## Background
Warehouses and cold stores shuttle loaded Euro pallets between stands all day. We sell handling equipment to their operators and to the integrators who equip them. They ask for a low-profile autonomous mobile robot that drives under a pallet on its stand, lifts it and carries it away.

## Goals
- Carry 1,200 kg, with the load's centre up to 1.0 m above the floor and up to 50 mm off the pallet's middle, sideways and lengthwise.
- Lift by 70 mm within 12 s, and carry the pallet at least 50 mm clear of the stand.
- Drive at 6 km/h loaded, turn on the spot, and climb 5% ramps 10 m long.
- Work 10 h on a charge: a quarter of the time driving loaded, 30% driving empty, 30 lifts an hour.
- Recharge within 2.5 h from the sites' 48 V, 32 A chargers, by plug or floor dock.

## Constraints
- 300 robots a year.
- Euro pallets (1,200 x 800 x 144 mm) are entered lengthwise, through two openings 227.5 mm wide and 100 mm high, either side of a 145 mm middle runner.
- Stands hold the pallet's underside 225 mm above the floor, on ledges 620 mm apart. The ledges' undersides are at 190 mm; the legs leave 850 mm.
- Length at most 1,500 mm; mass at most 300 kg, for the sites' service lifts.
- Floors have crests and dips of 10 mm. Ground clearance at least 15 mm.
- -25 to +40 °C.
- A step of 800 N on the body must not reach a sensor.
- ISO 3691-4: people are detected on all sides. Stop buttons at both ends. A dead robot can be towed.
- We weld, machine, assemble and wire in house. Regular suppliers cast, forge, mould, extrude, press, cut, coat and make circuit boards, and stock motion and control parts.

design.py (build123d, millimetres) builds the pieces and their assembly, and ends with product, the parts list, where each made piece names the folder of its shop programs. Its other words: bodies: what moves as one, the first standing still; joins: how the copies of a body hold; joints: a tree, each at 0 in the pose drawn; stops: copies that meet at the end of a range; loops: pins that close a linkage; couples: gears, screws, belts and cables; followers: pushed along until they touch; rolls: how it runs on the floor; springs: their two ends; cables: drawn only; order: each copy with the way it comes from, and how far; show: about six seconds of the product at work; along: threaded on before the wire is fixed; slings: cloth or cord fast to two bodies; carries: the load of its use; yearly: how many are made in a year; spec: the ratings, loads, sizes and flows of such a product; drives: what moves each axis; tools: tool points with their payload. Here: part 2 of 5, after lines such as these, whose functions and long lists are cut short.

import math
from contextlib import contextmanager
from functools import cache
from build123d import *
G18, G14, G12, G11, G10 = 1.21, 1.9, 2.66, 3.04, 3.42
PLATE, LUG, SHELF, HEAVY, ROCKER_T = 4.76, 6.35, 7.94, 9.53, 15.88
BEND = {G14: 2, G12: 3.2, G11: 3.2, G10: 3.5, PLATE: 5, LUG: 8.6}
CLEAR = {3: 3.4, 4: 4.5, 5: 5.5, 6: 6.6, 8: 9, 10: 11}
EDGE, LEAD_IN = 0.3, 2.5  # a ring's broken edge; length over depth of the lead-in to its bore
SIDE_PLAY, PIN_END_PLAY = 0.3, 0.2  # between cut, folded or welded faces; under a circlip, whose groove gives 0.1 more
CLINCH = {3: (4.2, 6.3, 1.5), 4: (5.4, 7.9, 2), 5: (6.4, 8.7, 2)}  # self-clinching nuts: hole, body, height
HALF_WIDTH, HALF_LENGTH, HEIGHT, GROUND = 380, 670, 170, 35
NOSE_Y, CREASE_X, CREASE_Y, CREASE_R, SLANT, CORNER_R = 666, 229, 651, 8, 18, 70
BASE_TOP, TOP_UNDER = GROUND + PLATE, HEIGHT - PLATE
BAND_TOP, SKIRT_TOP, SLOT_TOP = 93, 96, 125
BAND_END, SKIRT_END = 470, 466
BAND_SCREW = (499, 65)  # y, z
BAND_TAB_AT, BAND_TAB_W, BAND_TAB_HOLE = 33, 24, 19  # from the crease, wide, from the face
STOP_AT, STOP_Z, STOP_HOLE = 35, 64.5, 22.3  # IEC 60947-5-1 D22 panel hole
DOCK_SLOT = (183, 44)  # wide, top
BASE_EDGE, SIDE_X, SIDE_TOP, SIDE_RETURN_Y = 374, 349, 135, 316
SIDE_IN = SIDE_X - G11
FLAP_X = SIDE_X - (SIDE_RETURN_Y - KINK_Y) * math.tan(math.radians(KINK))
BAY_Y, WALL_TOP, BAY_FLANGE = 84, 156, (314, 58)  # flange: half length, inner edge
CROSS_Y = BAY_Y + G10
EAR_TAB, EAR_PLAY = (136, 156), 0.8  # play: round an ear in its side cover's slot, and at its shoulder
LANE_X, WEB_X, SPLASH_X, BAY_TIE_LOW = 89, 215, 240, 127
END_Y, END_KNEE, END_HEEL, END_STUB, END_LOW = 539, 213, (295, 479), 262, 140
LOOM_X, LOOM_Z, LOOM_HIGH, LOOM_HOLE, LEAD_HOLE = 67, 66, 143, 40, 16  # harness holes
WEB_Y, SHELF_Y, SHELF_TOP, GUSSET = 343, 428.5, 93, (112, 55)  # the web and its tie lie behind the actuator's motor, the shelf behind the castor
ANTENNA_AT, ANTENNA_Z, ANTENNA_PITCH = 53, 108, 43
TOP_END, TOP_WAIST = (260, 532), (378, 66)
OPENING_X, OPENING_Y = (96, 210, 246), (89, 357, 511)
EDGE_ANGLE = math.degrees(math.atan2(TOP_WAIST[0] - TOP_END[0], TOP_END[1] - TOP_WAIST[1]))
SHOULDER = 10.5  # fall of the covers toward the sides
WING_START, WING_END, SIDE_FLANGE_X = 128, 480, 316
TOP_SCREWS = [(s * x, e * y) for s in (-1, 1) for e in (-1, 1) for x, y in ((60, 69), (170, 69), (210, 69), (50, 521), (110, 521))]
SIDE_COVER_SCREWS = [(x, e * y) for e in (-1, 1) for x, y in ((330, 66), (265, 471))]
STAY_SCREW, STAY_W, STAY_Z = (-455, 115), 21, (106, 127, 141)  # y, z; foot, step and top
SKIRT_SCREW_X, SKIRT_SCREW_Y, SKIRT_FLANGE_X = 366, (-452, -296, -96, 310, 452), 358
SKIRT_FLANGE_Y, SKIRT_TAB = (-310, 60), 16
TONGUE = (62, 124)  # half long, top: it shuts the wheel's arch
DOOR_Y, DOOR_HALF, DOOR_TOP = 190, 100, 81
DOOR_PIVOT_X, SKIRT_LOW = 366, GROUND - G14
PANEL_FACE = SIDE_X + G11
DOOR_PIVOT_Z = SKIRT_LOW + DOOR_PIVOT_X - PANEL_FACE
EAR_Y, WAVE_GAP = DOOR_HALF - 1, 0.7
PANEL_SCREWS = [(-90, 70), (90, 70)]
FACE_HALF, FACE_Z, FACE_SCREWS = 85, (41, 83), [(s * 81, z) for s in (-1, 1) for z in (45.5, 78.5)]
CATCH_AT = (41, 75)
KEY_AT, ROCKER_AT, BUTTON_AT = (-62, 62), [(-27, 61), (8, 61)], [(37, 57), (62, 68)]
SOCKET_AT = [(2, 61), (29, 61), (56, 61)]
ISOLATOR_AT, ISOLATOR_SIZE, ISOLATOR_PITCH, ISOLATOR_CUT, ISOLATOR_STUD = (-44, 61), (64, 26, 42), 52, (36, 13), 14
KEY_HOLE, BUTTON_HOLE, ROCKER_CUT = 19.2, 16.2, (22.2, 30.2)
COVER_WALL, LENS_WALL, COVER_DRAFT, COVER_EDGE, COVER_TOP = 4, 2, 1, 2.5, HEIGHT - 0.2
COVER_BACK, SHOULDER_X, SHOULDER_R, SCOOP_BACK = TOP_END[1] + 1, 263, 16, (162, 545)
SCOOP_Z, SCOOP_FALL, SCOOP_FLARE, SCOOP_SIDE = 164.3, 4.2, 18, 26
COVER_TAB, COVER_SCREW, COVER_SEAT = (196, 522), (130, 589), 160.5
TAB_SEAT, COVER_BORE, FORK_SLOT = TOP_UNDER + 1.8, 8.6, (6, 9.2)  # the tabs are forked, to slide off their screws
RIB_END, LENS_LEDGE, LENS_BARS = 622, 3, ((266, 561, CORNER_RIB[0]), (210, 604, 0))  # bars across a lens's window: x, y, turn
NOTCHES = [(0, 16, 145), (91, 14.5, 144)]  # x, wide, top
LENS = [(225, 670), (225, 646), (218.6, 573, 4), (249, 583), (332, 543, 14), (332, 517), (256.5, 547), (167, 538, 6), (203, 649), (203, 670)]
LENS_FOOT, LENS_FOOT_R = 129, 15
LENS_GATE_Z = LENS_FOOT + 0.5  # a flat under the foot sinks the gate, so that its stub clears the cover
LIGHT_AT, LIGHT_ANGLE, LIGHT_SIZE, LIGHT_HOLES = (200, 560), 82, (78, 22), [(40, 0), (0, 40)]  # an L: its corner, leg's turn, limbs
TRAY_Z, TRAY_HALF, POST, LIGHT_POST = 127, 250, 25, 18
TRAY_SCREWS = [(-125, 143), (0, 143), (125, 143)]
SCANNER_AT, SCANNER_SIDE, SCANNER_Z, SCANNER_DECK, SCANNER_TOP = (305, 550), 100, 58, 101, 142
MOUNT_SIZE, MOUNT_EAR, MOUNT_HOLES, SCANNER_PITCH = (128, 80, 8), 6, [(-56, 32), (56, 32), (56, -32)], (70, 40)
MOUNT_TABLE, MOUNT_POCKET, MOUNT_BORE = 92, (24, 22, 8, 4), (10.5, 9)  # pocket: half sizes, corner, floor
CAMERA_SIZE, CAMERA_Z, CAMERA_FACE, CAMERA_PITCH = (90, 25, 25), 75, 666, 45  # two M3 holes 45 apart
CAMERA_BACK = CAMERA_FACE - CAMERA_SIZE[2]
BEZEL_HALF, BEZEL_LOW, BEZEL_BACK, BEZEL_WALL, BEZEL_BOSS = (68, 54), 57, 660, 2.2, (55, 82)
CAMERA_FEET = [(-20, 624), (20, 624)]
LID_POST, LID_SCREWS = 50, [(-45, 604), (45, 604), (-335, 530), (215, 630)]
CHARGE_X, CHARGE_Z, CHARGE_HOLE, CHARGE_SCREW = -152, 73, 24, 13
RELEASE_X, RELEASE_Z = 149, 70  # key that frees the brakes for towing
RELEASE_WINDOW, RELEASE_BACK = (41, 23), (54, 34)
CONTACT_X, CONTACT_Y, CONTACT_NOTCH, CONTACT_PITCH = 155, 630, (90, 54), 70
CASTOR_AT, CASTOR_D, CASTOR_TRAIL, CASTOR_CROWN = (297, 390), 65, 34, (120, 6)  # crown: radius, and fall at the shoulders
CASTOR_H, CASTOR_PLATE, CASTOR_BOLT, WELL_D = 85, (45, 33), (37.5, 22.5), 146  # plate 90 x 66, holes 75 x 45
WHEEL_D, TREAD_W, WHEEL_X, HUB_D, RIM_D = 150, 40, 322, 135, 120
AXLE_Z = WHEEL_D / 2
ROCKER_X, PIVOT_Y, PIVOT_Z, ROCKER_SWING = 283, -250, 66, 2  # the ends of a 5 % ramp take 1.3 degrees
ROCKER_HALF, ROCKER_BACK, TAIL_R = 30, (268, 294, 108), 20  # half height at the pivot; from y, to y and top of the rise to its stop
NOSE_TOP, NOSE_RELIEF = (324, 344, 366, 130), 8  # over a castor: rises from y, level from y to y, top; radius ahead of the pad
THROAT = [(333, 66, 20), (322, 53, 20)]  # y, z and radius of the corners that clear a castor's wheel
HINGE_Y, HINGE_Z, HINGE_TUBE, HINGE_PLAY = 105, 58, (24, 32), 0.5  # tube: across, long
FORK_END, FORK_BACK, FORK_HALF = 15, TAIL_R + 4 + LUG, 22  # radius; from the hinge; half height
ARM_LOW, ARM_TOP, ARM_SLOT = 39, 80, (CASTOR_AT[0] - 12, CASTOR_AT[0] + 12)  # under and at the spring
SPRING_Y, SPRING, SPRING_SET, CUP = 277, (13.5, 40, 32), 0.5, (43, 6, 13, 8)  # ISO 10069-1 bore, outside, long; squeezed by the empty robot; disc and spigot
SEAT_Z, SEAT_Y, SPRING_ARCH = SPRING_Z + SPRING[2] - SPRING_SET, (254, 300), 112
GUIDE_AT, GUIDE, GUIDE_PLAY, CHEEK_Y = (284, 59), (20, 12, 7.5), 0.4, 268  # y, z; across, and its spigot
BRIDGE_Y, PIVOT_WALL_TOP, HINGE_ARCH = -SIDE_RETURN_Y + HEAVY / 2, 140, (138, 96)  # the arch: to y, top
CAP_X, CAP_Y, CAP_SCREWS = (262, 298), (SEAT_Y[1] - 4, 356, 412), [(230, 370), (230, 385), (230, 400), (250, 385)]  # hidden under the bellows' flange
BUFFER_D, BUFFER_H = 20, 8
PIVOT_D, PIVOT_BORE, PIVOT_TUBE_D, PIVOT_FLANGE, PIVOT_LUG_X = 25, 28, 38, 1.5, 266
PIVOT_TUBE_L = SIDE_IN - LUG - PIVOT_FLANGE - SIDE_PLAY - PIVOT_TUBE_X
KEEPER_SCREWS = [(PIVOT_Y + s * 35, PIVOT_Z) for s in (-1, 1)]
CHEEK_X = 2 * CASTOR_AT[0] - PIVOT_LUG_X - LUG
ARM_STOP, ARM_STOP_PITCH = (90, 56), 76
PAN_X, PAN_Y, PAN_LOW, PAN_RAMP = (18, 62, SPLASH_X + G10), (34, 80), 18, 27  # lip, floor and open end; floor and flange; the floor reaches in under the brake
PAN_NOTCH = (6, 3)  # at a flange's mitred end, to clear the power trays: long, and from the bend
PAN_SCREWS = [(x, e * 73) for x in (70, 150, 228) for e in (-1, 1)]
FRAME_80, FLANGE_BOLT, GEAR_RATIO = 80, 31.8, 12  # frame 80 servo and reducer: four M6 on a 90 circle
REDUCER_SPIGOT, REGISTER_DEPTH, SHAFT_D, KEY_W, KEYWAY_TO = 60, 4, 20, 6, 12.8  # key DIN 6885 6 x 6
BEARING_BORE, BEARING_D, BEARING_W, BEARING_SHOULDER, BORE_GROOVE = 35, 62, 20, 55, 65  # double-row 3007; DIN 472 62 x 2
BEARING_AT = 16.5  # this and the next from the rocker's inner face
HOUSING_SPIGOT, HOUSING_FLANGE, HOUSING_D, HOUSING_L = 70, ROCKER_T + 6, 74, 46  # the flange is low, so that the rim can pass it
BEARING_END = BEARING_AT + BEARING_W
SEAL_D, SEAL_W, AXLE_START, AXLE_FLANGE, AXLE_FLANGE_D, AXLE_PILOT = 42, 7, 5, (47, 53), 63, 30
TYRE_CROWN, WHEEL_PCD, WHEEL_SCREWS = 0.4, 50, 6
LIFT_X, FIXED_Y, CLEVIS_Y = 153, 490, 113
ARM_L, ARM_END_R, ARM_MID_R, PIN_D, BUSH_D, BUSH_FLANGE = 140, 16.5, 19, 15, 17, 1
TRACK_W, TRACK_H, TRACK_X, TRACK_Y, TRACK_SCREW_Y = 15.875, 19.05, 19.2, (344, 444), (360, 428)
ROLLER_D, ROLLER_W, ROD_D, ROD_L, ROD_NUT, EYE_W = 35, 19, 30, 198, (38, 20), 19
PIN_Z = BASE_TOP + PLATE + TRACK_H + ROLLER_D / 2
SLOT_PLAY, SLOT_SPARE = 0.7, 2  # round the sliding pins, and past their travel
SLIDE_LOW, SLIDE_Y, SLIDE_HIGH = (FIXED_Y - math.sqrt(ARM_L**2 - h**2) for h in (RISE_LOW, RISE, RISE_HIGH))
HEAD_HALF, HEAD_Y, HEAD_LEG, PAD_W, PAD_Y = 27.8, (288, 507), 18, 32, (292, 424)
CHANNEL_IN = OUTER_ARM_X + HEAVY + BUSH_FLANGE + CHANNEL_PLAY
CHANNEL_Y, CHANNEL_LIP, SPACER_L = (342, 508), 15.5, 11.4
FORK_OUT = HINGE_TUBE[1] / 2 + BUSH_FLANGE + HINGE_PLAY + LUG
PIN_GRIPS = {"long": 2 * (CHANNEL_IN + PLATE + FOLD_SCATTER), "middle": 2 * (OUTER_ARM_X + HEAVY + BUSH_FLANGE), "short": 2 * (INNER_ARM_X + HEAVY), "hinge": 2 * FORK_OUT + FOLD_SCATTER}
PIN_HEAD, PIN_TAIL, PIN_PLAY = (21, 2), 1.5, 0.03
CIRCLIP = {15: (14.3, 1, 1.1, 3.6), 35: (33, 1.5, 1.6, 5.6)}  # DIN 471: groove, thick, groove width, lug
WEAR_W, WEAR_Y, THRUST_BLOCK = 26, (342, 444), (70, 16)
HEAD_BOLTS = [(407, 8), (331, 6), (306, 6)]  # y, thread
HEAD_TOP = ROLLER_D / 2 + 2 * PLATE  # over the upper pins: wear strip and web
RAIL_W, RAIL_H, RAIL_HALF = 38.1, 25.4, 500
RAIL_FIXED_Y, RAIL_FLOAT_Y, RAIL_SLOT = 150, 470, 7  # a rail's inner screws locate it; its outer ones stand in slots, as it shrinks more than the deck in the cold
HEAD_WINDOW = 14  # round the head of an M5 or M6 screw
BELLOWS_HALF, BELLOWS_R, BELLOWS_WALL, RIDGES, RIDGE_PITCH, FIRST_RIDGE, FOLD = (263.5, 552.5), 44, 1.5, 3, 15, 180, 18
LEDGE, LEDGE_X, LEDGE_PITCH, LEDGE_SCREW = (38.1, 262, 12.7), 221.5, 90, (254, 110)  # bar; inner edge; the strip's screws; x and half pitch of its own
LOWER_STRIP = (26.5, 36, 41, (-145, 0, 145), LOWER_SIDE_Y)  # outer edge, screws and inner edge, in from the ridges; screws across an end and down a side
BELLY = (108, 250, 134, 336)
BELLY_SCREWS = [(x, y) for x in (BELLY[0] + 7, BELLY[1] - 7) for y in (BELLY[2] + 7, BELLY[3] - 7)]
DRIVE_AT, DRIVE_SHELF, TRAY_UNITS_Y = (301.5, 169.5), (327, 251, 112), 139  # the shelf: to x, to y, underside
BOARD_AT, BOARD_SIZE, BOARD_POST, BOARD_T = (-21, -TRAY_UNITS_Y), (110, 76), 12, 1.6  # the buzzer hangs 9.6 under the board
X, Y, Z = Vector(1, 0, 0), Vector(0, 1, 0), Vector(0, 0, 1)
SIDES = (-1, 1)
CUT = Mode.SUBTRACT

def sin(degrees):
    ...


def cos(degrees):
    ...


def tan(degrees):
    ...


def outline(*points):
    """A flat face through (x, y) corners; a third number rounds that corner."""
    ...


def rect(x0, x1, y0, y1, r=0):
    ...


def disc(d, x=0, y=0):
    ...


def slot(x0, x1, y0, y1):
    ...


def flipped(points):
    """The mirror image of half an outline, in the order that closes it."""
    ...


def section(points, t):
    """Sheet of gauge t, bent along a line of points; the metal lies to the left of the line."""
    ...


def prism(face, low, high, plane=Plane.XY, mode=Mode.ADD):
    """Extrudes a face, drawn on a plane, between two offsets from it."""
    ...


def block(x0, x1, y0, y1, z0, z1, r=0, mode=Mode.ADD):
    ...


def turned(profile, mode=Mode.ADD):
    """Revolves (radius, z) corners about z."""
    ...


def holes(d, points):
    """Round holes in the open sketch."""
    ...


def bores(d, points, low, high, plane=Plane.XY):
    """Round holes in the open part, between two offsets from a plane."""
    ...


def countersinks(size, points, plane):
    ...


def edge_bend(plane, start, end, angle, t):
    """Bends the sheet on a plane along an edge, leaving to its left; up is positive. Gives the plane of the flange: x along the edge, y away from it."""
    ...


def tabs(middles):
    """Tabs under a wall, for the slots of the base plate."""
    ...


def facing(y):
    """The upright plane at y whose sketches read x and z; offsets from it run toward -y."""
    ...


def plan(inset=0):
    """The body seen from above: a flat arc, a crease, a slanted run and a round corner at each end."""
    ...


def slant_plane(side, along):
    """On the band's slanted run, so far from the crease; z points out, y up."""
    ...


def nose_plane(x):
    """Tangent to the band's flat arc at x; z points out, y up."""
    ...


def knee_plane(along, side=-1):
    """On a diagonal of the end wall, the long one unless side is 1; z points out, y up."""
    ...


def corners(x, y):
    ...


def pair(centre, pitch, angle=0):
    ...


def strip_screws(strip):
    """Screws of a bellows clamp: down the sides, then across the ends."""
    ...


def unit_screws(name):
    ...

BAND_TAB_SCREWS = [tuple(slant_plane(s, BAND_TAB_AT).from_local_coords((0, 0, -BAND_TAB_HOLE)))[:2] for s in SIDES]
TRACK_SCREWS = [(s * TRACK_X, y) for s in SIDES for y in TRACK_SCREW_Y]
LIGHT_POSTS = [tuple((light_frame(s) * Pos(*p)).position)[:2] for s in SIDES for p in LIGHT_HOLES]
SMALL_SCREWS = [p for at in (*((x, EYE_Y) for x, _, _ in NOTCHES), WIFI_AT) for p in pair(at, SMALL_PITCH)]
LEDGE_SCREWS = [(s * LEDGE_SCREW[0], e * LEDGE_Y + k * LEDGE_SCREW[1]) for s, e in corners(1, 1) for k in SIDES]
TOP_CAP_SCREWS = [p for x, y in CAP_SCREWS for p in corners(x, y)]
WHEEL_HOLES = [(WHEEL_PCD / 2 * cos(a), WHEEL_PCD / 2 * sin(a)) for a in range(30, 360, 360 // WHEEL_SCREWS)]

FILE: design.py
def make_bogie_cap():
    """Lies on a bridge and its wall, and is screwed to the top plate: a bogie bears outside the lifts, and would twist them."""
    web, (near, far), (start, neck, end) = WEB_X + G10, CAP_X, CAP_Y
    with BuildPart() as piece:
        with BuildSketch():
            add(outline((near, start), (far, start), (far, WEB_Y, 20), (near, end, 20), (web, end), (web, neck), (near, neck, 2)))
            holes(5, CAP_SCREWS)
        extrude(amount=LUG)
    return piece.part


def make_spring_seat():
    """Lies in the corner between spring wall and spring bridge; the head of a screw under it centres the spring."""
    with BuildPart() as piece:
        with BuildSketch():
            add(outline((PIVOT_LUG_X + LUG, SEAT_Y[0]), (CHEEK_X, SEAT_Y[0], 20), (CHEEK_X, SEAT_Y[1]), (PIVOT_LUG_X + LUG, SEAT_Y[1])))
            holes(8, [(CASTOR_AT[0], SPRING_Y)])
        extrude(amount=HEAVY)
    return piece.part


def make_guide_cheek():
    """A trailing arm's guides run between it and the spring wall, and keep side forces off the hinge."""
    with BuildPart() as piece:
        prism(outline((CHEEK_Y, BASE_TOP), (SEAT_Y[1], BASE_TOP), (SEAT_Y[1], ARM_TOP), (CHEEK_Y, ARM_TOP, 8)), 0, LUG)
    return piece.part


def make_arm_stop():
    """Shuts the opening under a spring, and catches the trailing arm when the robot is lifted."""
    with BuildPart() as piece:
        with BuildSketch():
            RectangleRounded(*ARM_STOP, 6)
        extrude(amount=G10)
        countersinks(4, pair((0, 0), ARM_STOP_PITCH), Plane.XY.offset(G10))
    return piece.part


def make_drive_shelf():
    """Carries a traction drive or the brake release unit over a bogie, and leads its heat into the walls."""
    with BuildPart() as piece:
        with BuildSketch():
            add(outline((PIVOT_LUG_X + LUG, CROSS_Y), (DRIVE_SHELF[0], CROSS_Y), (*DRIVE_SHELF[:2], 8), (PIVOT_LUG_X + LUG, DRIVE_SHELF[1])))
            holes(4, unit_screws("Brake release"))
        extrude(amount=G10)
    return piece.part


def make_stop_pad():
    with BuildPart() as piece:
        with BuildSketch():
            RectangleRounded(BUFFER_D, BUFFER_D, 2)
            holes(4, [(0, 0)])
        extrude(amount=LUG)
    return piece.part


def make_pin_keeper():
    """Covers the head of the rocker's pin."""
    with BuildPart() as piece:
        with BuildSketch():
            add(rect(KEEPER_SCREWS[0][0] - 8, KEEPER_SCREWS[1][0] + 8, PIVOT_Z - 12, PIVOT_Z + 12, 5))
            holes(CLEAR[4], KEEPER_SCREWS)
        extrude(amount=G11)
    return piece.part


def make_band_bracket():
    with BuildPart() as piece:
        with BuildSketch():
            add(outline((-16, BASE_TOP), (16, BASE_TOP), (16, 78, 6), (-16, 78, 6)))
            tabs([0])
            holes(4, [(0, BAND_SCREW[1])])
        extrude(amount=PLATE)
    return piece.part


# ======================================================================== outer panels
def make_top_plate():
    half = [(TOP_END[0], -TOP_END[1]), (TOP_WAIST[0], -TOP_WAIST[1]), TOP_WAIST, TOP_END]
    (x0, x1, x2), (y0, y1, y2) = OPENING_X, OPENING_Y
    with BuildPart() as piece:
        with BuildSketch():
            add(outline(*half, *flipped(half)))
            for s, e in corners(1, 1):
                add(outline(*((s * x, e * y, 2.5) for x, y in ((x0, y0), (x2, y0), (x2, y1), (x1, y1), (x1, y2), (x0, y2)))), mode=CUT)
                add(rect(s * (COVER_TAB[0] - 9), s * (COVER_TAB[0] + 9), e * (COVER_TAB[1] - 7), e * END_Y, 6), mode=CUT)
            with Locations(*corners(250, TOP_WAIST[1]), *corners(225, 496)):
                SlotOverall(25, 16, rotation=90, mode=CUT)
            with Locations(*corners(288, TOP_WAIST[1])):
                Circle(8, mode=CUT)
                Rectangle(21, 6, mode=CUT)
                Rectangle(6, 21, mode=CUT)
            holes(20, [(s * 25, -298) for s in SIDES])
            holes(CLEAR[5], [(s * x, y) for s in SIDES for x, y in SIDE_COVER_SCREWS])
            holes(4, [(x, y) for x, y in strip_screws(LOWER_STRIP) if not y0 < abs(y) < y1])
            holes(CLEAR[5], [(s * 250, 0) for s in SIDES])
        extrude(amount=PLATE)
        countersinks(5, TOP_SCREWS + TOP_CAP_SCREWS, Plane.XY.offset(PLATE))
        countersinks(4, LEDGE_SCREWS, Plane.XY.offset(PLATE))
    return piece.part


def make_bellows_ledge():
    """Fills the outer edge of a lift's opening, flush with the top plate, under the bellows' clamp; z from its top."""
    (wide, long, high), strip = LEDGE, BELLOWS_HALF[0] - LOWER_STRIP[1]
    with BuildPart() as piece:
        block(LEDGE_X, LEDGE_X + wide, -long / 2, long / 2, -high, 0)
        block(OPENING_X[2] - SIDE_PLAY, LEDGE_X + wide, -long / 2, long / 2, -PLATE, 0, mode=CUT)
        bores(4, [(strip, k * LEDGE_PITCH) for k in (-1, 0, 1)] + pair((LEDGE_SCREW[0], 0), 2 * LEDGE_SCREW[1], 90), -high, 0)
    return piece.part


def make_belly_cover():
    with BuildPart() as piece:
        with BuildSketch():
            add(rect(*BELLY, 6))
            holes(CLEAR[4], BELLY_SCREWS)
        extrude(amount=G18)
    return piece.part


def make_motor_pan():
    """A skid under a motor, with a ramp fore, aft and inward; it drains toward the wheel."""
    (lip, start, end), (half, flange), t, r, gap = PAN_X, PAN_Y, G11, BEND[G11], 1
    run = (GROUND - t - PAN_LOW - (2 * r + t) * (1 - cos(PAN_RAMP))) / sin(PAN_RAMP)
    reach = (2 * r + t) * sin(PAN_RAMP) + run * cos(PAN_RAMP)
    mitre = lambda v: r * sin(PAN_RAMP) + v * cos(PAN_RAMP) + gap / 2
    floor = Plane.XY.offset(PAN_LOW)
    with BuildPart() as piece:
        prism(rect(start, end, -half, half), 0, t, floor)
        for a, b, first, last, wide in (
            ((start + gap, half), (end, half), 1, 0, flange - half - reach),
            ((end, -half), (start + gap, -half), 0, 1, flange - half - reach),
            ((start, gap - half), (start, half - gap), 1, 1, start - lip - reach),
        ):
            ramp, long = edge_bend(floor, a, b, PAN_RAMP, t), math.dist(a, b)
            near, far = ([(-first * mitre(v), v), (long + last * mitre(v), v)] for v in (2, run))
            prism(outline((0, 0), (long, 0), near[1], far[1], far[0], near[0]), 0, t, ramp)
            top, long = edge_bend(ramp, *far, -PAN_RAMP, t), math.dist(*far)
            u0, u1, step_at = first * PAN_NOTCH[0], long - last * PAN_NOTCH[0], PAN_NOTCH[1]
            prism(outline((0, 0), (long, 0), (u1, step_at), (u1, wide, 4), (u0, wide, 4), (u0, step_at)), 0, t, top)
        bores(CLEAR[5], PAN_SCREWS, GROUND - t, GROUND)
    return piece.part


def bezel_shape(inset=0, narrow=0):
    top, low = BEZEL_HALF[0] - inset - narrow, BEZEL_HALF[1] - inset - narrow / 3
    half = [(low, BEZEL_LOW + inset, 12 - inset), (top, CAMERA_Z + 4, 30 - inset), (top, BAND_TOP - inset, 3 - inset if inset > 0 else 3)]
    return outline(*half, *flipped(half))


def band(rear):
    with BuildPart() as piece:
        with BuildSketch(Plane.XY.offset(GROUND)):
            add(plan())
            add(plan(G11), mode=CUT)
            add(rect(-HALF_WIDTH - 1, HALF_WIDTH + 1, BAND_END, HALF_LENGTH), mode=Mode.INTERSECT)
        extrude(amount=BAND_TOP - GROUND)
        front = facing(HALF_LENGTH)
        prism(bezel_shape(-0.3), 0, 20, front, CUT)
        prism(rect(-BEZEL_HALF[0] - 0.3, BEZEL_HALF[0] + 0.3, BAND_TOP - 5, BAND_TOP + 1), 0, 20, front, CUT)
        prism(rect(-DOCK_SLOT[0] / 2, DOCK_SLOT[0] / 2, GROUND - 5, DOCK_SLOT[1], 1.5), 0, 20, front, CUT)
        prism(slot(BAND_SCREW[0] - 6, BAND_SCREW[0] + 6, BAND_SCREW[1] - 2.5, BAND_SCREW[1] + 2.5), -HALF_WIDTH, HALF_WIDTH, Plane.YZ, CUT)
        for s in SIDES:
            bores(STOP_HOLE, [(0, STOP_Z)], -G11, 0, slant_plane(s, STOP_AT))
            face, root = slant_plane(s, BAND_TAB_AT), BASE_TOP + G11 + BEND[G11] + 1.6
            prism(rect(-BAND_TAB_W / 2 - G11, BAND_TAB_W / 2 + G11, GROUND - 1, root), -G11, 0, face, CUT)
            across = Plane(face.origin, face.z_dir, face.z_dir.cross(Z))
            prism(section([(-BAND_TAB_HOLE - 8, BASE_TOP), (0, BASE_TOP), (0, root)], G11), -BAND_TAB_W / 2, BAND_TAB_W / 2, across)
            if rear:
                prism(rect(-CONTACT_NOTCH[0] / 2, CONTACT_NOTCH[0] / 2, GROUND - 5, CONTACT_NOTCH[1], 3), -10, 1, nose_plane(s * CONTACT_X), CUT)
        bores(CLEAR[4], BAND_TAB_SCREWS, BASE_TOP, BASE_TOP + G11)
        if rear:
            bores(CHARGE_HOLE, [(0, CHARGE_Z)], -10, 1, nose_plane(CHARGE_X))
            bores(3, [(s * CHARGE_SCREW, CHARGE_Z + s * CHARGE_SCREW) for s in SIDES], -10, 1, nose_plane(CHARGE_X))
            prism(Pos(0, RELEASE_Z) * rect(*(s * size / 2 for size in RELEASE_WINDOW for s in SIDES), 3), -10, 1, nose_plane(RELEASE_X), CUT)
    return piece.part


def make_front_band():
    return band(rear=False)


def make_rear_band():
    return band(rear=True)


def make_release_plate():
    """Lies behind the rear band's window, and carries the brake release key."""
    with BuildPart() as piece:
        with BuildSketch():
            RectangleRounded(*RELEASE_BACK, 2)
            holes(KEY_HOLE, [(0, 0)])
        extrude(amount=G11)
    return piece.part


def skirt(scanner_end):
    """A right-hand skirt. Its top flange reaches in under the wall's flap, and turns up over the wheel's arch; its lower one stops short of the castors."""
    e, t, edge = scanner_end, G14, SIDE_X + 0.2
    relief = SKIRT_LOW + t + BEND[t] + 1
    with BuildPart() as piece:
        prism(section([(HALF_WIDTH, SKIRT_LOW), (HALF_WIDTH, SKIRT_TOP), (edge, SKIRT_TOP)], t), -SKIRT_END, SKIRT_END, Plane.XZ)
        prism(outline((edge + 1, e * (CROSS_Y + 3)), (edge - 2, e * (CROSS_Y + 3)), (FLAP_X, e * SIDE_RETURN_Y, 2), (edge + 1, e * SIDE_RETURN_Y)), SKIRT_TOP - t, SKIRT_TOP)
        root = edge + t + BEND[t] + 2
        block(SIDE_X, root, -TONGUE[0] - 2, TONGUE[0] + 2, SKIRT_TOP - t, SKIRT_TOP, mode=CUT)
        prism(section([(root + 1, SKIRT_TOP), (edge + t, SKIRT_TOP), (edge + t, TONGUE[1])], t), -TONGUE[0], TONGUE[0], Plane.XZ)
        for y0, y1 in (SKIRT_FLANGE_Y, *((y - SKIRT_TAB / 2, y + SKIRT_TAB / 2) for y in SKIRT_SCREW_Y if not SKIRT_FLANGE_Y[0] < y < SKIRT_FLANGE_Y[1])):
            block(SIDE_X, HALF_WIDTH, y0 - 2, y1 + 2, SKIRT_LOW, relief, mode=CUT)
            prism(section([(SKIRT_FLANGE_X, SKIRT_LOW), (HALF_WIDTH, SKIRT_LOW), (HALF_WIDTH, relief + 1)], t), -y1, -y0, Plane.XZ)
        prism(rect(DOOR_Y - DOOR_HALF, DOOR_Y + DOOR_HALF, 20, DOOR_TOP, 1.5), SIDE_X, HALF_WIDTH, Plane.YZ, CUT)
        bores(CLEAR[4], [(SKIRT_SCREW_X, y) for y in SKIRT_SCREW_Y], SKIRT_LOW, GROUND)
    return piece.part


def make_right_skirt():
    return skirt(1)


def make_left_skirt():
    return mirror(skirt(-1), Plane.YZ)


def shoulder_plane(e, z):
    """The sloping face that hangs from the top plate's slanted edge at height z; x runs down the slope."""
    out = Vector(cos(EDGE_ANGLE), e * sin(EDGE_ANGLE))
    return Plane((TOP_END[0], e * TOP_END[1], z), out * cos(SHOULDER) - Z * sin(SHOULDER), out * sin(SHOULDER) + Z * cos(SHOULDER))


def on_plane(plane, x, y):
    """The point of a sloping plane above (x, y)."""
    n, o = plane.z_dir, plane.origin
    return Vector(x, y, o.Z - (n.X * (x - o.X) + n.Y * (y - o.Y)) / n.Z)


def top_edge_x(y):
    return TOP_END[0] + (TOP_END[1] - abs(y)) * tan(EDGE_ANGLE)


def make_side_cover():
    """An upright skirt, a flange under the top plate, and a sloping wing at each end with a tab under the plate."""
    t, r = G14, BEND[G14]
    wall, knee = Plane.YZ.offset(HALF_WIDTH - t), TOP_UNDER - t - r
    flat = lambda plane, p: tuple(plane.to_local_coords(p))[:2]
    with BuildPart() as piece:
        prism(rect(-WING_START - 2, WING_START + 2, SLOT_TOP, knee - 6), 0, t, wall)
        prism(section([(HALF_WIDTH, knee - 7), (HALF_WIDTH, TOP_UNDER), (SIDE_FLANGE_X, TOP_UNDER)], t), -WING_START, WING_START, Plane.XZ)
        for e in SIDES:
            slope = shoulder_plane(e, TOP_UNDER)
            fold = Vector(1, 0, 0).get_angle(slope.z_dir)
            near, far = (on_plane(slope, HALF_WIDTH, e * y) for y in (WING_START + 2, WING_END))
            run = (far - near).normalized()
            drop = run.cross(X) * e * (t + r) * tan(fold / 2)
            a, b = (flat(wall, p + drop) for p in (near, far))
            prism(outline((a[0], SLOT_TOP), (b[0], SLOT_TOP), b, a), 0, t, wall)
            wing = edge_bend(wall, *(a, b)[::e], -fold, t)
            edge = lambda y, out=1: flat(wing, on_plane(slope, top_edge_x(y) + out, e * y))
            length, tab_y, setback = math.dist(a, b), SIDE_COVER_SCREWS[-1][1], (t + r) * tan(SHOULDER / 2) / cos(EDGE_ANGLE)
            root = [edge(tab_y - 14, setback + 2.5), edge(tab_y + 18, setback + 2.5)]
            prism(outline(*[(0, 0), (length, 0)][::e], edge(TOP_END[1] - 2, 4), edge(tab_y + 21, 4), root[1], root[0], edge(tab_y - 17, 4), edge(WING_START + 3, 2)), 0, t, wing)
            tip = [edge(tab_y - 14, setback), edge(tab_y + 18, setback)]
            prism(outline(root[0], root[1], tip[1], tip[0]), 0, t, wing)
            tab = edge_bend(wing, *tip[::e], -SHOULDER, t)
            prism(outline((0, 0), (math.dist(*tip), 0), (math.dist(*tip), 17, 3), (0, 17, 3)), 0, t, tab)
            prism(rect(e * (BAY_Y - EAR_PLAY), e * (CROSS_Y + EAR_PLAY), EAR_TAB[0] + 2 - EAR_PLAY, EAR_TAB[1] + EAR_PLAY), 0, t, wall, CUT)
        bores(CLINCH[5][0], SIDE_COVER_SCREWS, TOP_UNDER - t - 1, HEIGHT)
    return piece.part


def make_cover_stay():
    """Holds a side cover's corner to the side wall, at the end that has no scanner."""
    (foot, step, top), (y, _) = STAY_Z, STAY_SCREW
    with BuildPart() as piece:
        prism(section([(HALF_WIDTH - 2 * G14, top), (HALF_WIDTH - 2 * G14, step + G14), (SIDE_X, step + G14), (SIDE_X, foot)], G14), -y - STAY_W / 2, -y + STAY_W / 2, Plane.XZ)
        bores(CLEAR[4], [STAY_SCREW], SIDE_X, SIDE_X + G14, Plane.YZ)
    return piece.part


def panel(cut_outs):
    """A service panel: a tray whose cheeks carry the door."""
    y, cheek = EAR_Y + WAVE_GAP + G11, HALF_WIDTH - 4
    with BuildPart() as piece:
        prism(section([(cheek, y), (SIDE_X, y), (SIDE_X, -y), (cheek, -y)], G11), 37, 84)
        prism(rect(-EAR_Y + 5, EAR_Y - 5, SKIRT_LOW, 38), SIDE_X, PANEL_FACE, Plane.YZ)
        bores(4.1, [(DOOR_PIVOT_X, DOOR_PIVOT_Z)], -y, y, Plane.XZ)
        bores(CLEAR[4], PANEL_SCREWS, SIDE_X, PANEL_FACE, Plane.YZ)
        bores(3, [CATCH_AT], SIDE_X, PANEL_FACE, Plane.YZ)
        for shape in cut_outs:
            prism(shape, SIDE_X, PANEL_FACE, Plane.YZ, CUT)
    return piece.part


def switch_cut_outs(barbs=0):
    w, h = ROCKER_CUT[0], ROCKER_CUT[1] + 2 * barbs
    return [disc(KEY_HOLE, *KEY_AT), *(disc(BUTTON_HOLE, *p) for p in BUTTON_AT), *(rect(u - w / 2, u + w / 2, z - h / 2, z + h / 2) for u, z in ROCKER_AT)]


def make_switch_panel():
    return panel([*switch_cut_outs(), *(disc(3, *p) for p in FACE_SCREWS)])


def make_face_plate():
    """Lies on the switch panel, under the switches' heads."""
    with BuildPart() as piece:
        with BuildSketch():
            add(rect(-FACE_HALF, FACE_HALF, *FACE_Z, 1.5))
            add(switch_cut_outs(barbs=0.8), mode=CUT)
            holes(CLEAR[3], FACE_SCREWS)
            holes(9, [CATCH_AT])
        extrude(amount=G18)
    return piece.part

def make_socket_panel():
    lever = Pos(*ISOLATOR_AT) * rect(*(s * size / 2 for size in ISOLATOR_CUT for s in SIDES), 1.5)
    return panel([*(disc(KEY_HOLE, *p) for p in SOCKET_AT), lever, *(disc(CLEAR[3], *p) for p in pair(ISOLATOR_AT, ISOLATOR_PITCH))])


def make_door():
    back, top = DOOR_PIVOT_X - 8, DOOR_TOP - 1
    with BuildPart() as piece:
        prism(section([(back, -EAR_Y), (HALF_WIDTH, -EAR_Y), (HALF_WIDTH, EAR_Y), (back, EAR_Y)], G14), DOOR_PIVOT_Z - 8, top)
        prism(rect(-EAR_Y + 6, EAR_Y - 6, SKIRT_LOW, DOOR_PIVOT_Z), HALF_WIDTH - G14, HALF_WIDTH, Plane.YZ)
        prism(outline((-28, top + 1), (-18, top - 10, 4), (18, top - 10, 4), (28, top + 1)), HALF_WIDTH - G14, HALF_WIDTH, Plane.YZ, CUT)  # finger notch
        bores(4.2, [(DOOR_PIVOT_X, DOOR_PIVOT_Z)], -EAR_Y, EAR_Y, Plane.XZ)
    return piece.part


def make_bay_lid():
    with BuildPart() as piece:
        with BuildSketch():
            add(plan(G11 + 1))
            gap = 1
            add(outline((232, HALF_LENGTH), (232, END_Y + gap), (-END_KNEE - gap, END_Y + gap), (-END_HEEL[0] - gap, END_HEEL[1] + gap), (-HALF_WIDTH, END_HEEL[1] + gap), (-HALF_WIDTH, HALF_LENGTH)), mode=Mode.INTERSECT)
            add(rect(-BEZEL_HALF[0] - 1, BEZEL_HALF[0] + 1, BEZEL_BACK - 1, HALF_LENGTH), mode=CUT)
            holes(CLEAR[4], LID_SCREWS)
            holes(12, [tuple(knee_plane(ANTENNA_AT).from_local_coords((0, 0, 2)))[:2]])  # for the antenna's lead
        extrude(amount=G14)
    return piece.part


# ======================================================================== end covers and lenses
@cache
def cover_body(depth=0):
    """The end cover as a solid, with every outer face sunk by depth: drafted walls, a flat crown, two shoulders and a scoop."""
    def sunk(plane):
        return plane.offset(-depth)

    with BuildPart() as scoop:
        block(-300, 300, 500, 700, 140, 200)
        split(bisect_by=sunk(Plane((0, SCOOP_BACK[1], SCOOP_Z), X, (0, sin(SCOOP_FALL), cos(SCOOP_FALL)))), keep=Keep.TOP)
        for s in SIDES:
            lean = Vector(-s * cos(SCOOP_FLARE), sin(SCOOP_FLARE)) * sin(SCOOP_SIDE) + Z * cos(SCOOP_SIDE)
            split(bisect_by=sunk(Plane((s * SCOOP_BACK[0], SCOOP_BACK[1], COVER_TOP), z_dir=lean)), keep=Keep.TOP)
    with BuildPart() as body:
        end = (rect(-400, 400, 440, 700) - (rect(-500, 500, -800, 800) - plan(depth))).face()
        extrude(Pos(0, 0, SLOT_TOP) * end, amount=COVER_TOP - SLOT_TOP - depth, taper=COVER_DRAFT)
        right = shoulder_plane(1, COVER_TOP)
        for s in SIDES:
            split(bisect_by=sunk(Plane((s * SHOULDER_X, COVER_BACK, COVER_TOP), z_dir=(s * right.z_dir.X, right.z_dir.Y, right.z_dir.Z))), keep=Keep.BOTTOM)
        fillet([e for e in body.edges().group_by(Axis.Z)[-1] if 200 < abs(e.center().X) and 460 < e.center().Y < 620], SHOULDER_R - depth)
        if not depth:
            walls = [f for f in body.faces() if abs(f.normal_at().Z) < 0.1 and f.center().Y > 445]
            crown = [f for f in body.faces() if f.normal_at().Z > 0.5]
            fillet([e for f in walls for e in f.edges() if any(e in g.edges() for g in crown)], COVER_EDGE)
        add(scoop.part, mode=CUT)
    return body.part


def cover_footprint():
    half = [(SCOOP_BACK[0] - 3, SCOOP_BACK[1], 8), (SCOOP_BACK[0] + 2, COVER_BACK), (TOP_END[0], COVER_BACK), (HALF_WIDTH + 2, WING_END + 1), (HALF_WIDTH + 2, HALF_LENGTH)]
    return outline(*half, *flipped(half))


@cache
def lens_zone(play=0):
    """The room of the right-hand lens: an L on the crown, and a leg with a round foot down the front."""
    outer, inner = LENS[0][0] + play, LENS[-1][0] - play
    with BuildPart() as zone:
        with BuildSketch(Plane.XY.offset(SLOT_TOP)):
            add(outline(*LENS))
            if play:
                offset(amount=play, kind=Kind.INTERSECTION)
        extrude(amount=HEIGHT - SLOT_TOP, dir=Z)
        foot, knee, lean = LENS_FOOT - play, HEIGHT - 5, 0.7
        leg = outline((inner, knee), (inner + lean, foot), (outer - lean, foot, LENS_FOOT_R + play), (outer, knee))
        with BuildPart(mode=CUT):
            block(inner - 10, outer + 10, 640, HALF_LENGTH + 1, SLOT_TOP, knee)
            prism(leg, 0, 40, facing(HALF_LENGTH + 2), CUT)
    return zone.part


def cover_tab(side):
    x, y = side * COVER_TAB[0], COVER_TAB[1]
    return outline((x - 8, y - 6, 3), (x + 8, y - 6, 3), (x + 8, COVER_BACK + 2), (x - 8, COVER_BACK + 2))


@cache
def lens_windows():
    """Behind each lens the cover is open, but for a ledge to bond it on and two bars."""
    with BuildPart() as window:
        add(lens_zone(-LENS_LEDGE))
        for x, y, turn in LENS_BARS:
            prism(Pos(x, y) * Rot(0, 0, turn) * rect(-40, 40, -LENS_LEDGE, LENS_LEDGE), SLOT_TOP, HEIGHT, mode=CUT)
    return [*window.solids(), *(solid.mirror(Plane.YZ) for solid in window.solids())]


def fork_slot(side, wide):
    x, y = side * COVER_TAB[0], COVER_TAB[1]
    return slot(x - wide / 2, x + wide / 2, y - 20, y + wide / 2 + 1)


def make_end_cover():
    with BuildPart() as piece:
        add(cover_body())
        add(cover_body(COVER_WALL), mode=CUT)
        prism(cover_footprint(), SLOT_TOP - 1, HEIGHT, mode=Mode.INTERSECT)
        seat = lens_zone(0.2) - cover_body(LENS_WALL)
        add([seat, seat.mirror(Plane.YZ)], mode=CUT)
        add(lens_windows(), mode=CUT)
        for s in SIDES:
            prism(cover_tab(s), TOP_UNDER, COVER_TOP)
            prism(fork_slot(s, FORK_SLOT[0]), TOP_UNDER, HEIGHT, mode=CUT)
            prism(fork_slot(s, FORK_SLOT[1]), TAB_SEAT, HEIGHT, mode=CUT)
            extrude(Pos(0, 0, TRAY_Z + POST) * disc(9.6, s * COVER_SCREW[0], COVER_SCREW[1]), amount=COVER_SEAT - 2 - TRAY_Z - POST, taper=-2)
            bores(COVER_BORE, [(s * COVER_SCREW[0], COVER_SCREW[1])], COVER_SEAT, HEIGHT)
            bores(CLEAR[4], [(s * COVER_SCREW[0], COVER_SCREW[1])], SLOT_TOP, HEIGHT)
        for x, w, top in NOTCHES:
            prism(outline((x - w / 2 - 0.4, SLOT_TOP - 1), (x + w / 2 + 0.4, SLOT_TOP - 1), (x + w / 2, top, w / 2 - 0.2), (x - w / 2, top, w / 2 - 0.2)), 0, 15, facing(HALF_LENGTH), CUT)
    return piece.part


@cache
def make_right_lens():
    with BuildPart() as piece:
        add(cover_body())
        add(lens_zone(), mode=Mode.INTERSECT)
        add(cover_body(LENS_WALL), mode=CUT)
        split(bisect_by=Plane.XY.offset(LENS_GATE_Z), keep=Keep.TOP)
    return piece.part


def make_left_lens():
    return mirror(make_right_lens(), Plane.YZ)


def make_cover_tray():
    """The ceiling of the scanner slot; it carries the lights and the small sensors, and holds the cover down."""
    start = END_Y + G14 + BEND[G14] + 2
    with BuildPart() as piece:
        with BuildSketch(Plane.XY.offset(TRAY_Z)):
            add(plan(COVER_WALL + 1.5))
            add(rect(-TRAY_HALF, TRAY_HALF, start, HALF_LENGTH, 4), mode=Mode.INTERSECT)
        extrude(amount=G14)
        for x0, x1 in ((-140, -LANE_X - G10 - 4), (4 - LANE_X, LANE_X - 4), (LANE_X + G10 + 4, 140)):  # the cover ribs pass between
            prism(section([(END_Y, WALL_TOP - 2), (END_Y, TRAY_Z), (start + 1, TRAY_Z)], G14), x0, x1, Plane.YZ)
        bores(CLEAR[4], TRAY_SCREWS, -G14, 0, facing(END_Y))
        bores(LEAD_HOLE, [(s * LOOM_X, LOOM_HIGH) for s in SIDES], -G14, 0, facing(END_Y))
        bores(CLINCH[3][0], LIGHT_POSTS + SMALL_SCREWS, TRAY_Z, TRAY_Z + G14)  # for M3 standoffs and clinch nuts
        bores(7.1, [(s * COVER_SCREW[0], COVER_SCREW[1]) for s in SIDES], TRAY_Z, TRAY_Z + G14)  # for M4 standoffs
    return piece.part


def make_light_board():
    reach, half = LIGHT_SIZE[0], LIGHT_SIZE[1] / 2
    with BuildPart() as piece:
        with BuildSketch():
            add(outline((-half, -half, 2), (reach, -half, 2), (reach, half, 2), (half, half, 2), (half, reach, 2), (-half, reach, 2)))
            holes(3.2, LIGHT_HOLES)
        extrude(amount=BOARD_T)
    return piece.part


# ======================================================================== sensor mounts
def camera_window(margin):
    w, _, h = CAMERA_SIZE
    return slot(-w / 2 - margin, w / 2 + margin, CAMERA_Z - h / 2 - margin, CAMERA_Z + h / 2 + margin)


@cache
def bezel_body():
    """The bezel as a solid: a drafted wall in the band's notch, cheeks that lean in, and a funnel to the camera."""
    with BuildPart() as body:
        loft([facing(BEZEL_BACK) * bezel_shape(), facing(NOSE_Y - 0.5) * bezel_shape(0.15), facing(HALF_LENGTH) * bezel_shape(1.2, 13)], ruled=True)
        loft([facing(NOSE_Y - 1) * camera_window(0.3), facing(HALF_LENGTH) * camera_window(2)], mode=CUT)
    return body.part


def make_camera_bezel():
    with BuildPart() as piece:
        add(bezel_body())
        with BuildPart(mode=CUT):
            loft([facing(BEZEL_BACK) * bezel_shape(BEZEL_WALL), facing(NOSE_Y - 1.5) * bezel_shape(BEZEL_WALL + 0.15), facing(HALF_LENGTH - BEZEL_WALL) * bezel_shape(BEZEL_WALL + 0.6, 11)], ruled=True)
            prism(camera_window(2.6), 0, HALF_LENGTH - NOSE_Y + 1, facing(HALF_LENGTH), CUT)
        prism(camera_window(0.3), 0, 12, facing(HALF_LENGTH), CUT)
        for s in SIDES:
            root, end = (Plane((s * BEZEL_BOSS[0], y, BEZEL_BOSS[1]), X, way) for y, way in ((NOSE_Y + 2, -Y), (CAMERA_BACK, Y)))
            extrude(root * disc(6.6), amount=NOSE_Y + 2 - CAMERA_BACK, taper=0.8)
            extrude(end * disc(2.35), amount=11.5, taper=0.6, mode=CUT)
    return piece.part


def make_camera_bracket():
    back, top = CAMERA_BACK - G11, CAMERA_Z + 13
    with BuildPart() as piece:
        prism(section([(CAMERA_FEET[0][1] - 8, BASE_TOP), (CAMERA_BACK, BASE_TOP), (CAMERA_BACK, 64)], G11), -30, 30, Plane.YZ)
        with BuildSketch(facing(CAMERA_BACK)):
            add(rect(-62, 62, 62, top, 4))
            holes(CLEAR[3], pair((0, CAMERA_Z), CAMERA_PITCH) + pair((0, BEZEL_BOSS[1]), 2 * BEZEL_BOSS[0]))
            holes(12, [(0, CAMERA_Z)])
        extrude(amount=CAMERA_BACK - back)
        bores(CLEAR[4], CAMERA_FEET, BASE_TOP, BASE_TOP + G11)
    return piece.part


def make_scanner_mount():
    (length, width, corner), high = MOUNT_SIZE, SCANNER_Z - BASE_TOP
    (x, y, radius, floor), scanner_screws = MOUNT_POCKET, corners(SCANNER_PITCH[0] / 2, SCANNER_PITCH[1] / 2)
    with BuildPart() as piece:
        block(-length / 2, length / 2, -width / 2, width / 2, 0, MOUNT_EAR, r=corner)
        block(-MOUNT_TABLE / 2, MOUNT_TABLE / 2, -width / 2, width / 2, MOUNT_EAR, high)
        block(-x, x, -y, y, floor, high, r=radius, mode=CUT)
        bores(CLEAR[4], MOUNT_HOLES, 0, high)
        bores(CLEAR[5], scanner_screws, 0, high)
        bores(MOUNT_BORE[0], scanner_screws, 0, MOUNT_BORE[1])
    return piece.part


# ======================================================================== bogie (round pieces: z outward from the rocker's inner face)
def nose(e):
    """The corners of a beam's end, from its back round to its belly. It runs on, tapering to its tip, over the whole castor pad,
    which is welded along both its sides, and a round relief keeps the bending stress off the ends of these welds."""
    (rise, crest, fall, top), seat = NOSE_TOP, CASTOR_H + HEAVY
    tip, relief = CASTOR_AT[1] + CASTOR_PLATE[1], CASTOR_AT[1] - CASTOR_PLATE[1] - NOSE_RELIEF
    spots = [(rise, ROCKER_BACK[2], 4), (crest, top, 15), (fall, top, 25), (tip, seat + 6, 2), (tip, seat), (relief, seat, NOSE_RELIEF), (relief, CASTOR_D + 4, 4), *THROAT]
    return [(e * y, *rest) for y, *rest in spots]


def make_rocker():
    """Carries the front castor ahead of its pivot, and the drive and the trailing arm's hinge behind it; y and z of the robot, drawn flat."""
    half, back, (rise, stop, top) = FRAME_80 / 2 + 3, PIVOT_Z + ROCKER_HALF, ROCKER_BACK
    tail = [(HINGE_Y + TAIL_R, HINGE_Z + k * TAIL_R, TAIL_R - 0.01) for k in SIDES]
    upper = [(half + 14, HINGE_Z + TAIL_R, 10), (half, AXLE_Z + half, 8), (-half, AXLE_Z + half, 8), (-half - 24, back, 20), (-rise, back, 30), (-stop, top, 10)]
    lower = [(BRIDGE_Y + 8, PIVOT_Z - ROCKER_HALF, 20), (-half, GROUND), (half, GROUND)]
    with BuildPart() as piece:
        with BuildSketch():
            add(outline(*tail, *upper, *nose(-1), *lower))
            holes(HOUSING_SPIGOT, [(0, AXLE_Z)])
            holes(PIVOT_TUBE_D + 0.2, [(PIVOT_Y, PIVOT_Z)])
            holes(HINGE_TUBE[0] + 0.2, [(HINGE_Y, HINGE_Z)])
            holes(CLEAR[6], [(u, AXLE_Z + v) for u, v in corners(FLANGE_BOLT, FLANGE_BOLT)])
        extrude(amount=ROCKER_T)
    return piece.part


def make_trailing_arm():
    """Shares the spring's load between the rear castor and the rocker's tail."""
    root, cup = HINGE_Y + FORK_BACK, CUP[0] / 2
    with BuildPart() as piece:
        with BuildSketch():
            add(outline((root, HINGE_Z - FORK_HALF + 3), (root, HINGE_Z + FORK_HALF - 3), (SPRING_Y - cup - 2, ARM_TOP), (SPRING_Y + cup + 7, ARM_TOP, 10), *nose(1),
                        (SEAT_Y[1] + 12, ARM_LOW, 15), (SPRING_Y - cup - 2, ARM_LOW)))
            holes(GUIDE[1], [GUIDE_AT])
        extrude(amount=ROCKER_T)
    return piece.part


def make_arm_fork():
    """Straddles the rocker's tail; the origin is on the hinge. A swivelling castor twists its back, which takes the arm in a 5 fillet weld along both sides."""
    with BuildPart() as piece:
        prism(section([(FORK_OUT, -FORK_END), (FORK_OUT, FORK_BACK), (-FORK_OUT, FORK_BACK), (-FORK_OUT, -FORK_END)], LUG), -FORK_HALF, FORK_HALF)
        ends = [(-FORK_END, k * FORK_END, FORK_END - 0.01) for k in SIDES]
        prism(outline(ends[1], (2, FORK_END), (12, FORK_HALF), (FORK_BACK, FORK_HALF), (FORK_BACK, -FORK_HALF), (12, -FORK_HALF), (2, -FORK_END), ends[0]), -FORK_OUT, FORK_OUT, Plane.YZ, Mode.INTERSECT)
        bores(PIN_D, [(0, 0)], -FORK_OUT, FORK_OUT, Plane.YZ)
    return piece.part


def make_spring_cup():
    """Its spigot centres the spring's lower end."""
    across, thick, spigot, long = CUP
    with BuildPart() as piece:
        turned([(0, 0), (across / 2 - EDGE, 0), (across / 2, EDGE), (across / 2, thick), (spigot / 2, thick), (spigot / 2, thick + long - 2), (spigot / 2 - 2, thick + long), (0, thick + long)])
    return piece.part


GUIDE_L, GUIDE_SPIGOT = CHEEK_X - CASTOR_AT[0] - ROCKER_T / 2 - GUIDE_PLAY, GUIDE[1] + 0.08


def make_arm_guide():
    """A sliding pad on each face of a trailing arm; its spigot is at -z."""
    r, spigot, deep = GUIDE[0] / 2, GUIDE_SPIGOT / 2, GUIDE[2]
    with BuildPart() as piece:
        turned([(0, -deep), (spigot - 0.8, -deep), (spigot, 0.8 - deep), (spigot, 0), (r, 0), (r, GUIDE_L - 1.5), (r - 1.5, GUIDE_L), (0, GUIDE_L)])
    return piece.part


def make_castor_pad():
    with BuildPart() as piece:
        with BuildSketch():
            RectangleRounded(2 * CASTOR_PLATE[0], 2 * CASTOR_PLATE[1], 5)
            holes(8, corners(*CASTOR_BOLT))
        extrude(amount=HEAVY)
    return piece.part


def sleeve(bore, outside, length):
    """Profile of a plain ring with broken edges and a lead-in at each end."""
    a, b, edge, taper = bore / 2, outside / 2, EDGE, LEAD_IN * EDGE
    return [(a + edge, 0), (b - edge, 0), (b, edge), (b, length - edge), (b - edge, length), (a + edge, length), (a, length - taper), (a, taper)]


def make_pivot_tube():
    with BuildPart() as piece:
        turned(sleeve(PIVOT_BORE, PIVOT_TUBE_D, PIVOT_TUBE_L))
    return piece.part


def make_hinge_tube():
    with BuildPart() as piece:
        turned(sleeve(BUSH_D, *HINGE_TUBE))
    return piece.part


def pin_profile(d, grip, head):
    """A headed pin with a DIN 471 groove; the head's underside is at z = 0. Without a set screw it floats, and the bushes turn on it."""
    r, (groove, _, width, _) = (d - PIN_PLAY) / 2, CIRCLIP[d]
    start = grip + PIN_END_PLAY
    end = start + width + PIN_TAIL
    return [(0, -head[1]), (head[0] / 2 - 0.4, -head[1]), (head[0] / 2, 0.4 - head[1]), (head[0] / 2, 0), (r, 0), (r, start), (groove / 2, start),
            (groove / 2, start + width), (r, start + width), (r, end - 0.8), (r - 0.8, end), (0, end)]


PINS = {"pivot": (PIVOT_D, SIDE_IN - PIVOT_LUG_X, (31, 2.8)), **{size: (PIN_D, grip, PIN_HEAD) for size, grip in PIN_GRIPS.items()}}
PIVOT_TIP, PULLER = (0.6, 1), (8, 18)  # lead-in: deep, long; thread to draw the pin by, and its depth


def headed_pin(size):
    with BuildPart() as piece:
        turned(pin_profile(*PINS[size]))
    return piece.part


def make_hinge_pin():
    return headed_pin("hinge")


def make_pivot_pin():
    """Its head lies between lug and keeper; it is drawn out from the side to drop the bogie."""
    d, grip, (head, high) = PINS["pivot"]
    r = (d - PIN_PLAY) / 2
    with BuildPart() as piece:
        turned([(0, -high), (head / 2 - 0.4, -high), (head / 2, 0.4 - high), (head / 2, 0), (r, 0), (r, grip), (r - PIVOT_TIP[0], grip + PIVOT_TIP[1]), (0, grip + PIVOT_TIP[1])])
        bores(PULLER[0], [(0, 0)], -high, PULLER[1] - high)
    return piece.part


def make_bearing_housing():
    bore, clip, spigot = BEARING_D / 2, BEARING_END + 2.15, HOUSING_SPIGOT / 2 - 0.02
    with BuildPart() as piece:
        turned([(REDUCER_SPIGOT / 2 + 0.5, 0.2), (spigot - 0.5, 0.2), (spigot, 0.7), (spigot, ROCKER_T), (HOUSING_D / 2, ROCKER_T),
                (HOUSING_D / 2, HOUSING_L - 0.5), (HOUSING_D / 2 - 0.5, HOUSING_L), (bore + 0.5, HOUSING_L), (bore, HOUSING_L - 0.5), (bore, clip), (BORE_GROOVE / 2, clip), (BORE_GROOVE / 2, BEARING_END),
                (bore, BEARING_END), (bore, BEARING_AT), (BEARING_SHOULDER / 2, BEARING_AT), (BEARING_SHOULDER / 2, REGISTER_DEPTH), (REDUCER_SPIGOT / 2, REGISTER_DEPTH), (REDUCER_SPIGOT / 2, 0.7)])
        with BuildSketch(Plane.XY.offset(ROCKER_T)):
            RectangleRounded(FRAME_80, FRAME_80, 8)
            holes(HOUSING_D - 2, [(0, 0)])
        extrude(amount=HOUSING_FLANGE - ROCKER_T)
        countersinks(6, corners(FLANGE_BOLT, FLANGE_BOLT), Plane.XY.offset(HOUSING_FLANGE))
    return piece.part


def make_axle():
    seat, (groove, _, width, _) = BEARING_BORE / 2 + 0.004, CIRCLIP[BEARING_BORE]
    (under, face), bore = AXLE_FLANGE, SHAFT_D / 2
    with BuildPart() as piece:
        turned([(bore + 0.5, AXLE_START), (seat - 0.8, AXLE_START), (seat, AXLE_START + 0.8), (seat, BEARING_AT - width), (groove / 2, BEARING_AT - width), (groove / 2, BEARING_AT),
                (seat, BEARING_AT), (seat, BEARING_END), (SEAL_D / 2 - 0.5, BEARING_END), (SEAL_D / 2, BEARING_END + 1.5), (SEAL_D / 2, under), (AXLE_FLANGE_D / 2, under), (AXLE_FLANGE_D / 2, face),
                (AXLE_PILOT / 2 - 0.02, face), (AXLE_PILOT / 2 - 0.02, face + 2), (AXLE_PILOT / 2 - 0.52, face + 2.5), (bore, face + 2.5), (bore, AXLE_START + 0.5)])
        block(0, KEYWAY_TO, -KEY_W / 2, KEY_W / 2, 0, face + 3, mode=CUT)
        bores(6, WHEEL_HOLES, under, face)
    return piece.part


SPACERS = {  # bore, outside, length
    "scissor": (PIN_D + 0.2, 21, SPACER_L), "roller": (PIN_D + 0.2, 21, HEAD_HALF - PLATE - ROLLER_W / 2 - 0.1 - SIDE_PLAY),
}


def spacer(kind):
    with BuildPart() as piece:
        turned(sleeve(*SPACERS[kind]))
    return piece.part


TREAD_START = WHEEL_X - TREAD_W / 2 - ROCKER_X
WEB_FACE = TREAD_START + TREAD_W


def make_wheel_hub():
    """A cup that reaches back over the bearing; its rim is knurled for the tyre."""
    web = AXLE_FLANGE[1]
    with BuildPart() as piece:
        turned([(RIM_D / 2 + 0.5, TREAD_START), (HUB_D / 2, TREAD_START), (HUB_D / 2, WEB_FACE), (0, WEB_FACE), (0, web + 3), (AXLE_PILOT / 2, web + 3),
                (AXLE_PILOT / 2, web + 0.5), (AXLE_PILOT / 2 + 0.5, web), (RIM_D / 2, web, 0.4), (RIM_D / 2, TREAD_START + 0.5)])
        countersinks(6, WHEEL_HOLES, Plane.XY.offset(WEB_FACE))
    return piece.part


def make_tyre():
    shoulder = WHEEL_D / 2 - TYRE_CROWN
    with BuildPart() as piece:
        turned([(HUB_D / 2, TREAD_START), (shoulder, TREAD_START, 2.5), (WHEEL_D / 2, TREAD_START + TREAD_W / 2), (shoulder, WEB_FACE, 2.5), (HUB_D / 2, WEB_FACE)])
    return piece.part


# ======================================================================== scissor lift (x from the unit's centre plane)
def slide_slot(z):
    """Keeps a sliding pin captive without bearing on it: the rollers set its height, and the actuator its travel."""
    r, over = PIN_D / 2 + SLOT_PLAY, PIN_D / 2 + SLOT_SPARE
    return slot(SLIDE_LOW - over, SLIDE_HIGH + over, z - r, z + r)


def make_lift_channel():
    x, top = CHANNEL_IN + PLATE, PIN_Z + CHANNEL_LIP
    with BuildPart() as piece:
        prism(section([(-x, top), (-x, BASE_TOP), (x, BASE_TOP), (x, top)], PLATE), 0, CHANNEL_Y[1] - CHANNEL_Y[0], facing(CHANNEL_Y[1]))
        prism(slide_slot(PIN_Z), -x, x, Plane.YZ, CUT)
        bores(PIN_D, [(FIXED_Y, PIN_Z)], -x, x, Plane.YZ)
        bores(CLEAR[5], TRACK_SCREWS, BASE_TOP, BASE_TOP + PLATE)
    return piece.part


def make_track():
    with BuildPart() as piece:
        block(-TRACK_W / 2, TRACK_W / 2, *TRACK_Y, 0, TRACK_H)
        bores(5, [(0, y) for y in TRACK_SCREW_Y], 0, 14)
    return piece.part


def make_scissor_arm():
    """Bushed at its fixed end (-x) and its middle; a set screw locks the sliding pin in the other end."""
    lean = math.degrees(math.asin((ARM_MID_R - ARM_END_R) / (ARM_L / 2)))
    tip = ARM_L / 2 + ARM_END_R
    y = ARM_MID_R / cos(lean) - tip * tan(lean)
    r = ARM_END_R - 0.01
    with BuildPart() as piece:
        with BuildSketch():
            add(outline((-tip, -y, r), (0, -ARM_MID_R / cos(lean), 200), (tip, -y, r), (tip, y, r), (0, ARM_MID_R / cos(lean), 200), (-tip, y, r)))
            holes(BUSH_D, [(-ARM_L / 2, 0), (0, 0)])
            holes(PIN_D, [(ARM_L / 2, 0)])
        extrude(amount=HEAVY)
        bores(5, [(ARM_L / 2, HEAVY / 2)], -ARM_MID_R, 0, Plane.XZ)
    return piece.part


def make_lift_head():
    """An upturned channel, with its pins at z = 0."""
    with BuildPart() as piece:
        prism(section([(HEAD_HALF, -HEAD_LEG), (HEAD_HALF, HEAD_TOP), (-HEAD_HALF, HEAD_TOP), (-HEAD_HALF, -HEAD_LEG)], PLATE), 0, HEAD_Y[1] - HEAD_Y[0], facing(HEAD_Y[1]))
        prism(slide_slot(0), -HEAD_HALF, HEAD_HALF, Plane.YZ, CUT)
        bores(PIN_D, [(FIXED_Y, 0)], -HEAD_HALF, HEAD_HALF, Plane.YZ)
        for y, size in HEAD_BOLTS:
            bores(size + 2, [(0, y)], HEAD_TOP - PLATE, HEAD_TOP)  # room for the bolts' tips
    return piece.part


def make_wear_strip():
    """The upper roller's track."""
    with BuildPart() as piece:
        block(-WEAR_W / 2, WEAR_W / 2, *WEAR_Y, 0, PLATE, r=2)
    return piece.part


def make_head_pad():
    with BuildPart() as piece:
        with BuildSketch():
            add(rect(-PAD_W / 2, PAD_W / 2, *PAD_Y, 4))
            for y, size in HEAD_BOLTS:
                holes(size, [(0, y)])
        extrude(amount=SHELF)
    return piece.part


def make_long_pin():
    return headed_pin("long")


def make_middle_pin():
    return headed_pin("middle")


def make_short_pin():
    return headed_pin("short")


def make_roller_spacer():
    return spacer("roller")


def make_scissor_spacer():
    return spacer("scissor")


# ======================================================================== deck, bellows and beams
def make_deck_rail():
    with BuildPart() as piece:
        block(-RAIL_W / 2, RAIL_W / 2, -RAIL_HALF, RAIL_HALF, 0, RAIL_H)
        for y, size in HEAD_BOLTS:
            bores(CLEAR[size], [(0, -y), (0, y)], 0, RAIL_H)
        bores(5, [(0, y) for y in (-RAIL_FLOAT_Y, -RAIL_FIXED_Y, RAIL_FIXED_Y, RAIL_FLOAT_Y)], RAIL_H - 14, RAIL_H)
    return piece.part


def bolt_windows():
    """Room in the open sketch for the heads of the lift bolts."""
    for y, size in HEAD_BOLTS:
        holes(50 if size > 6 else HEAD_WINDOW, corners(LIFT_X, y))
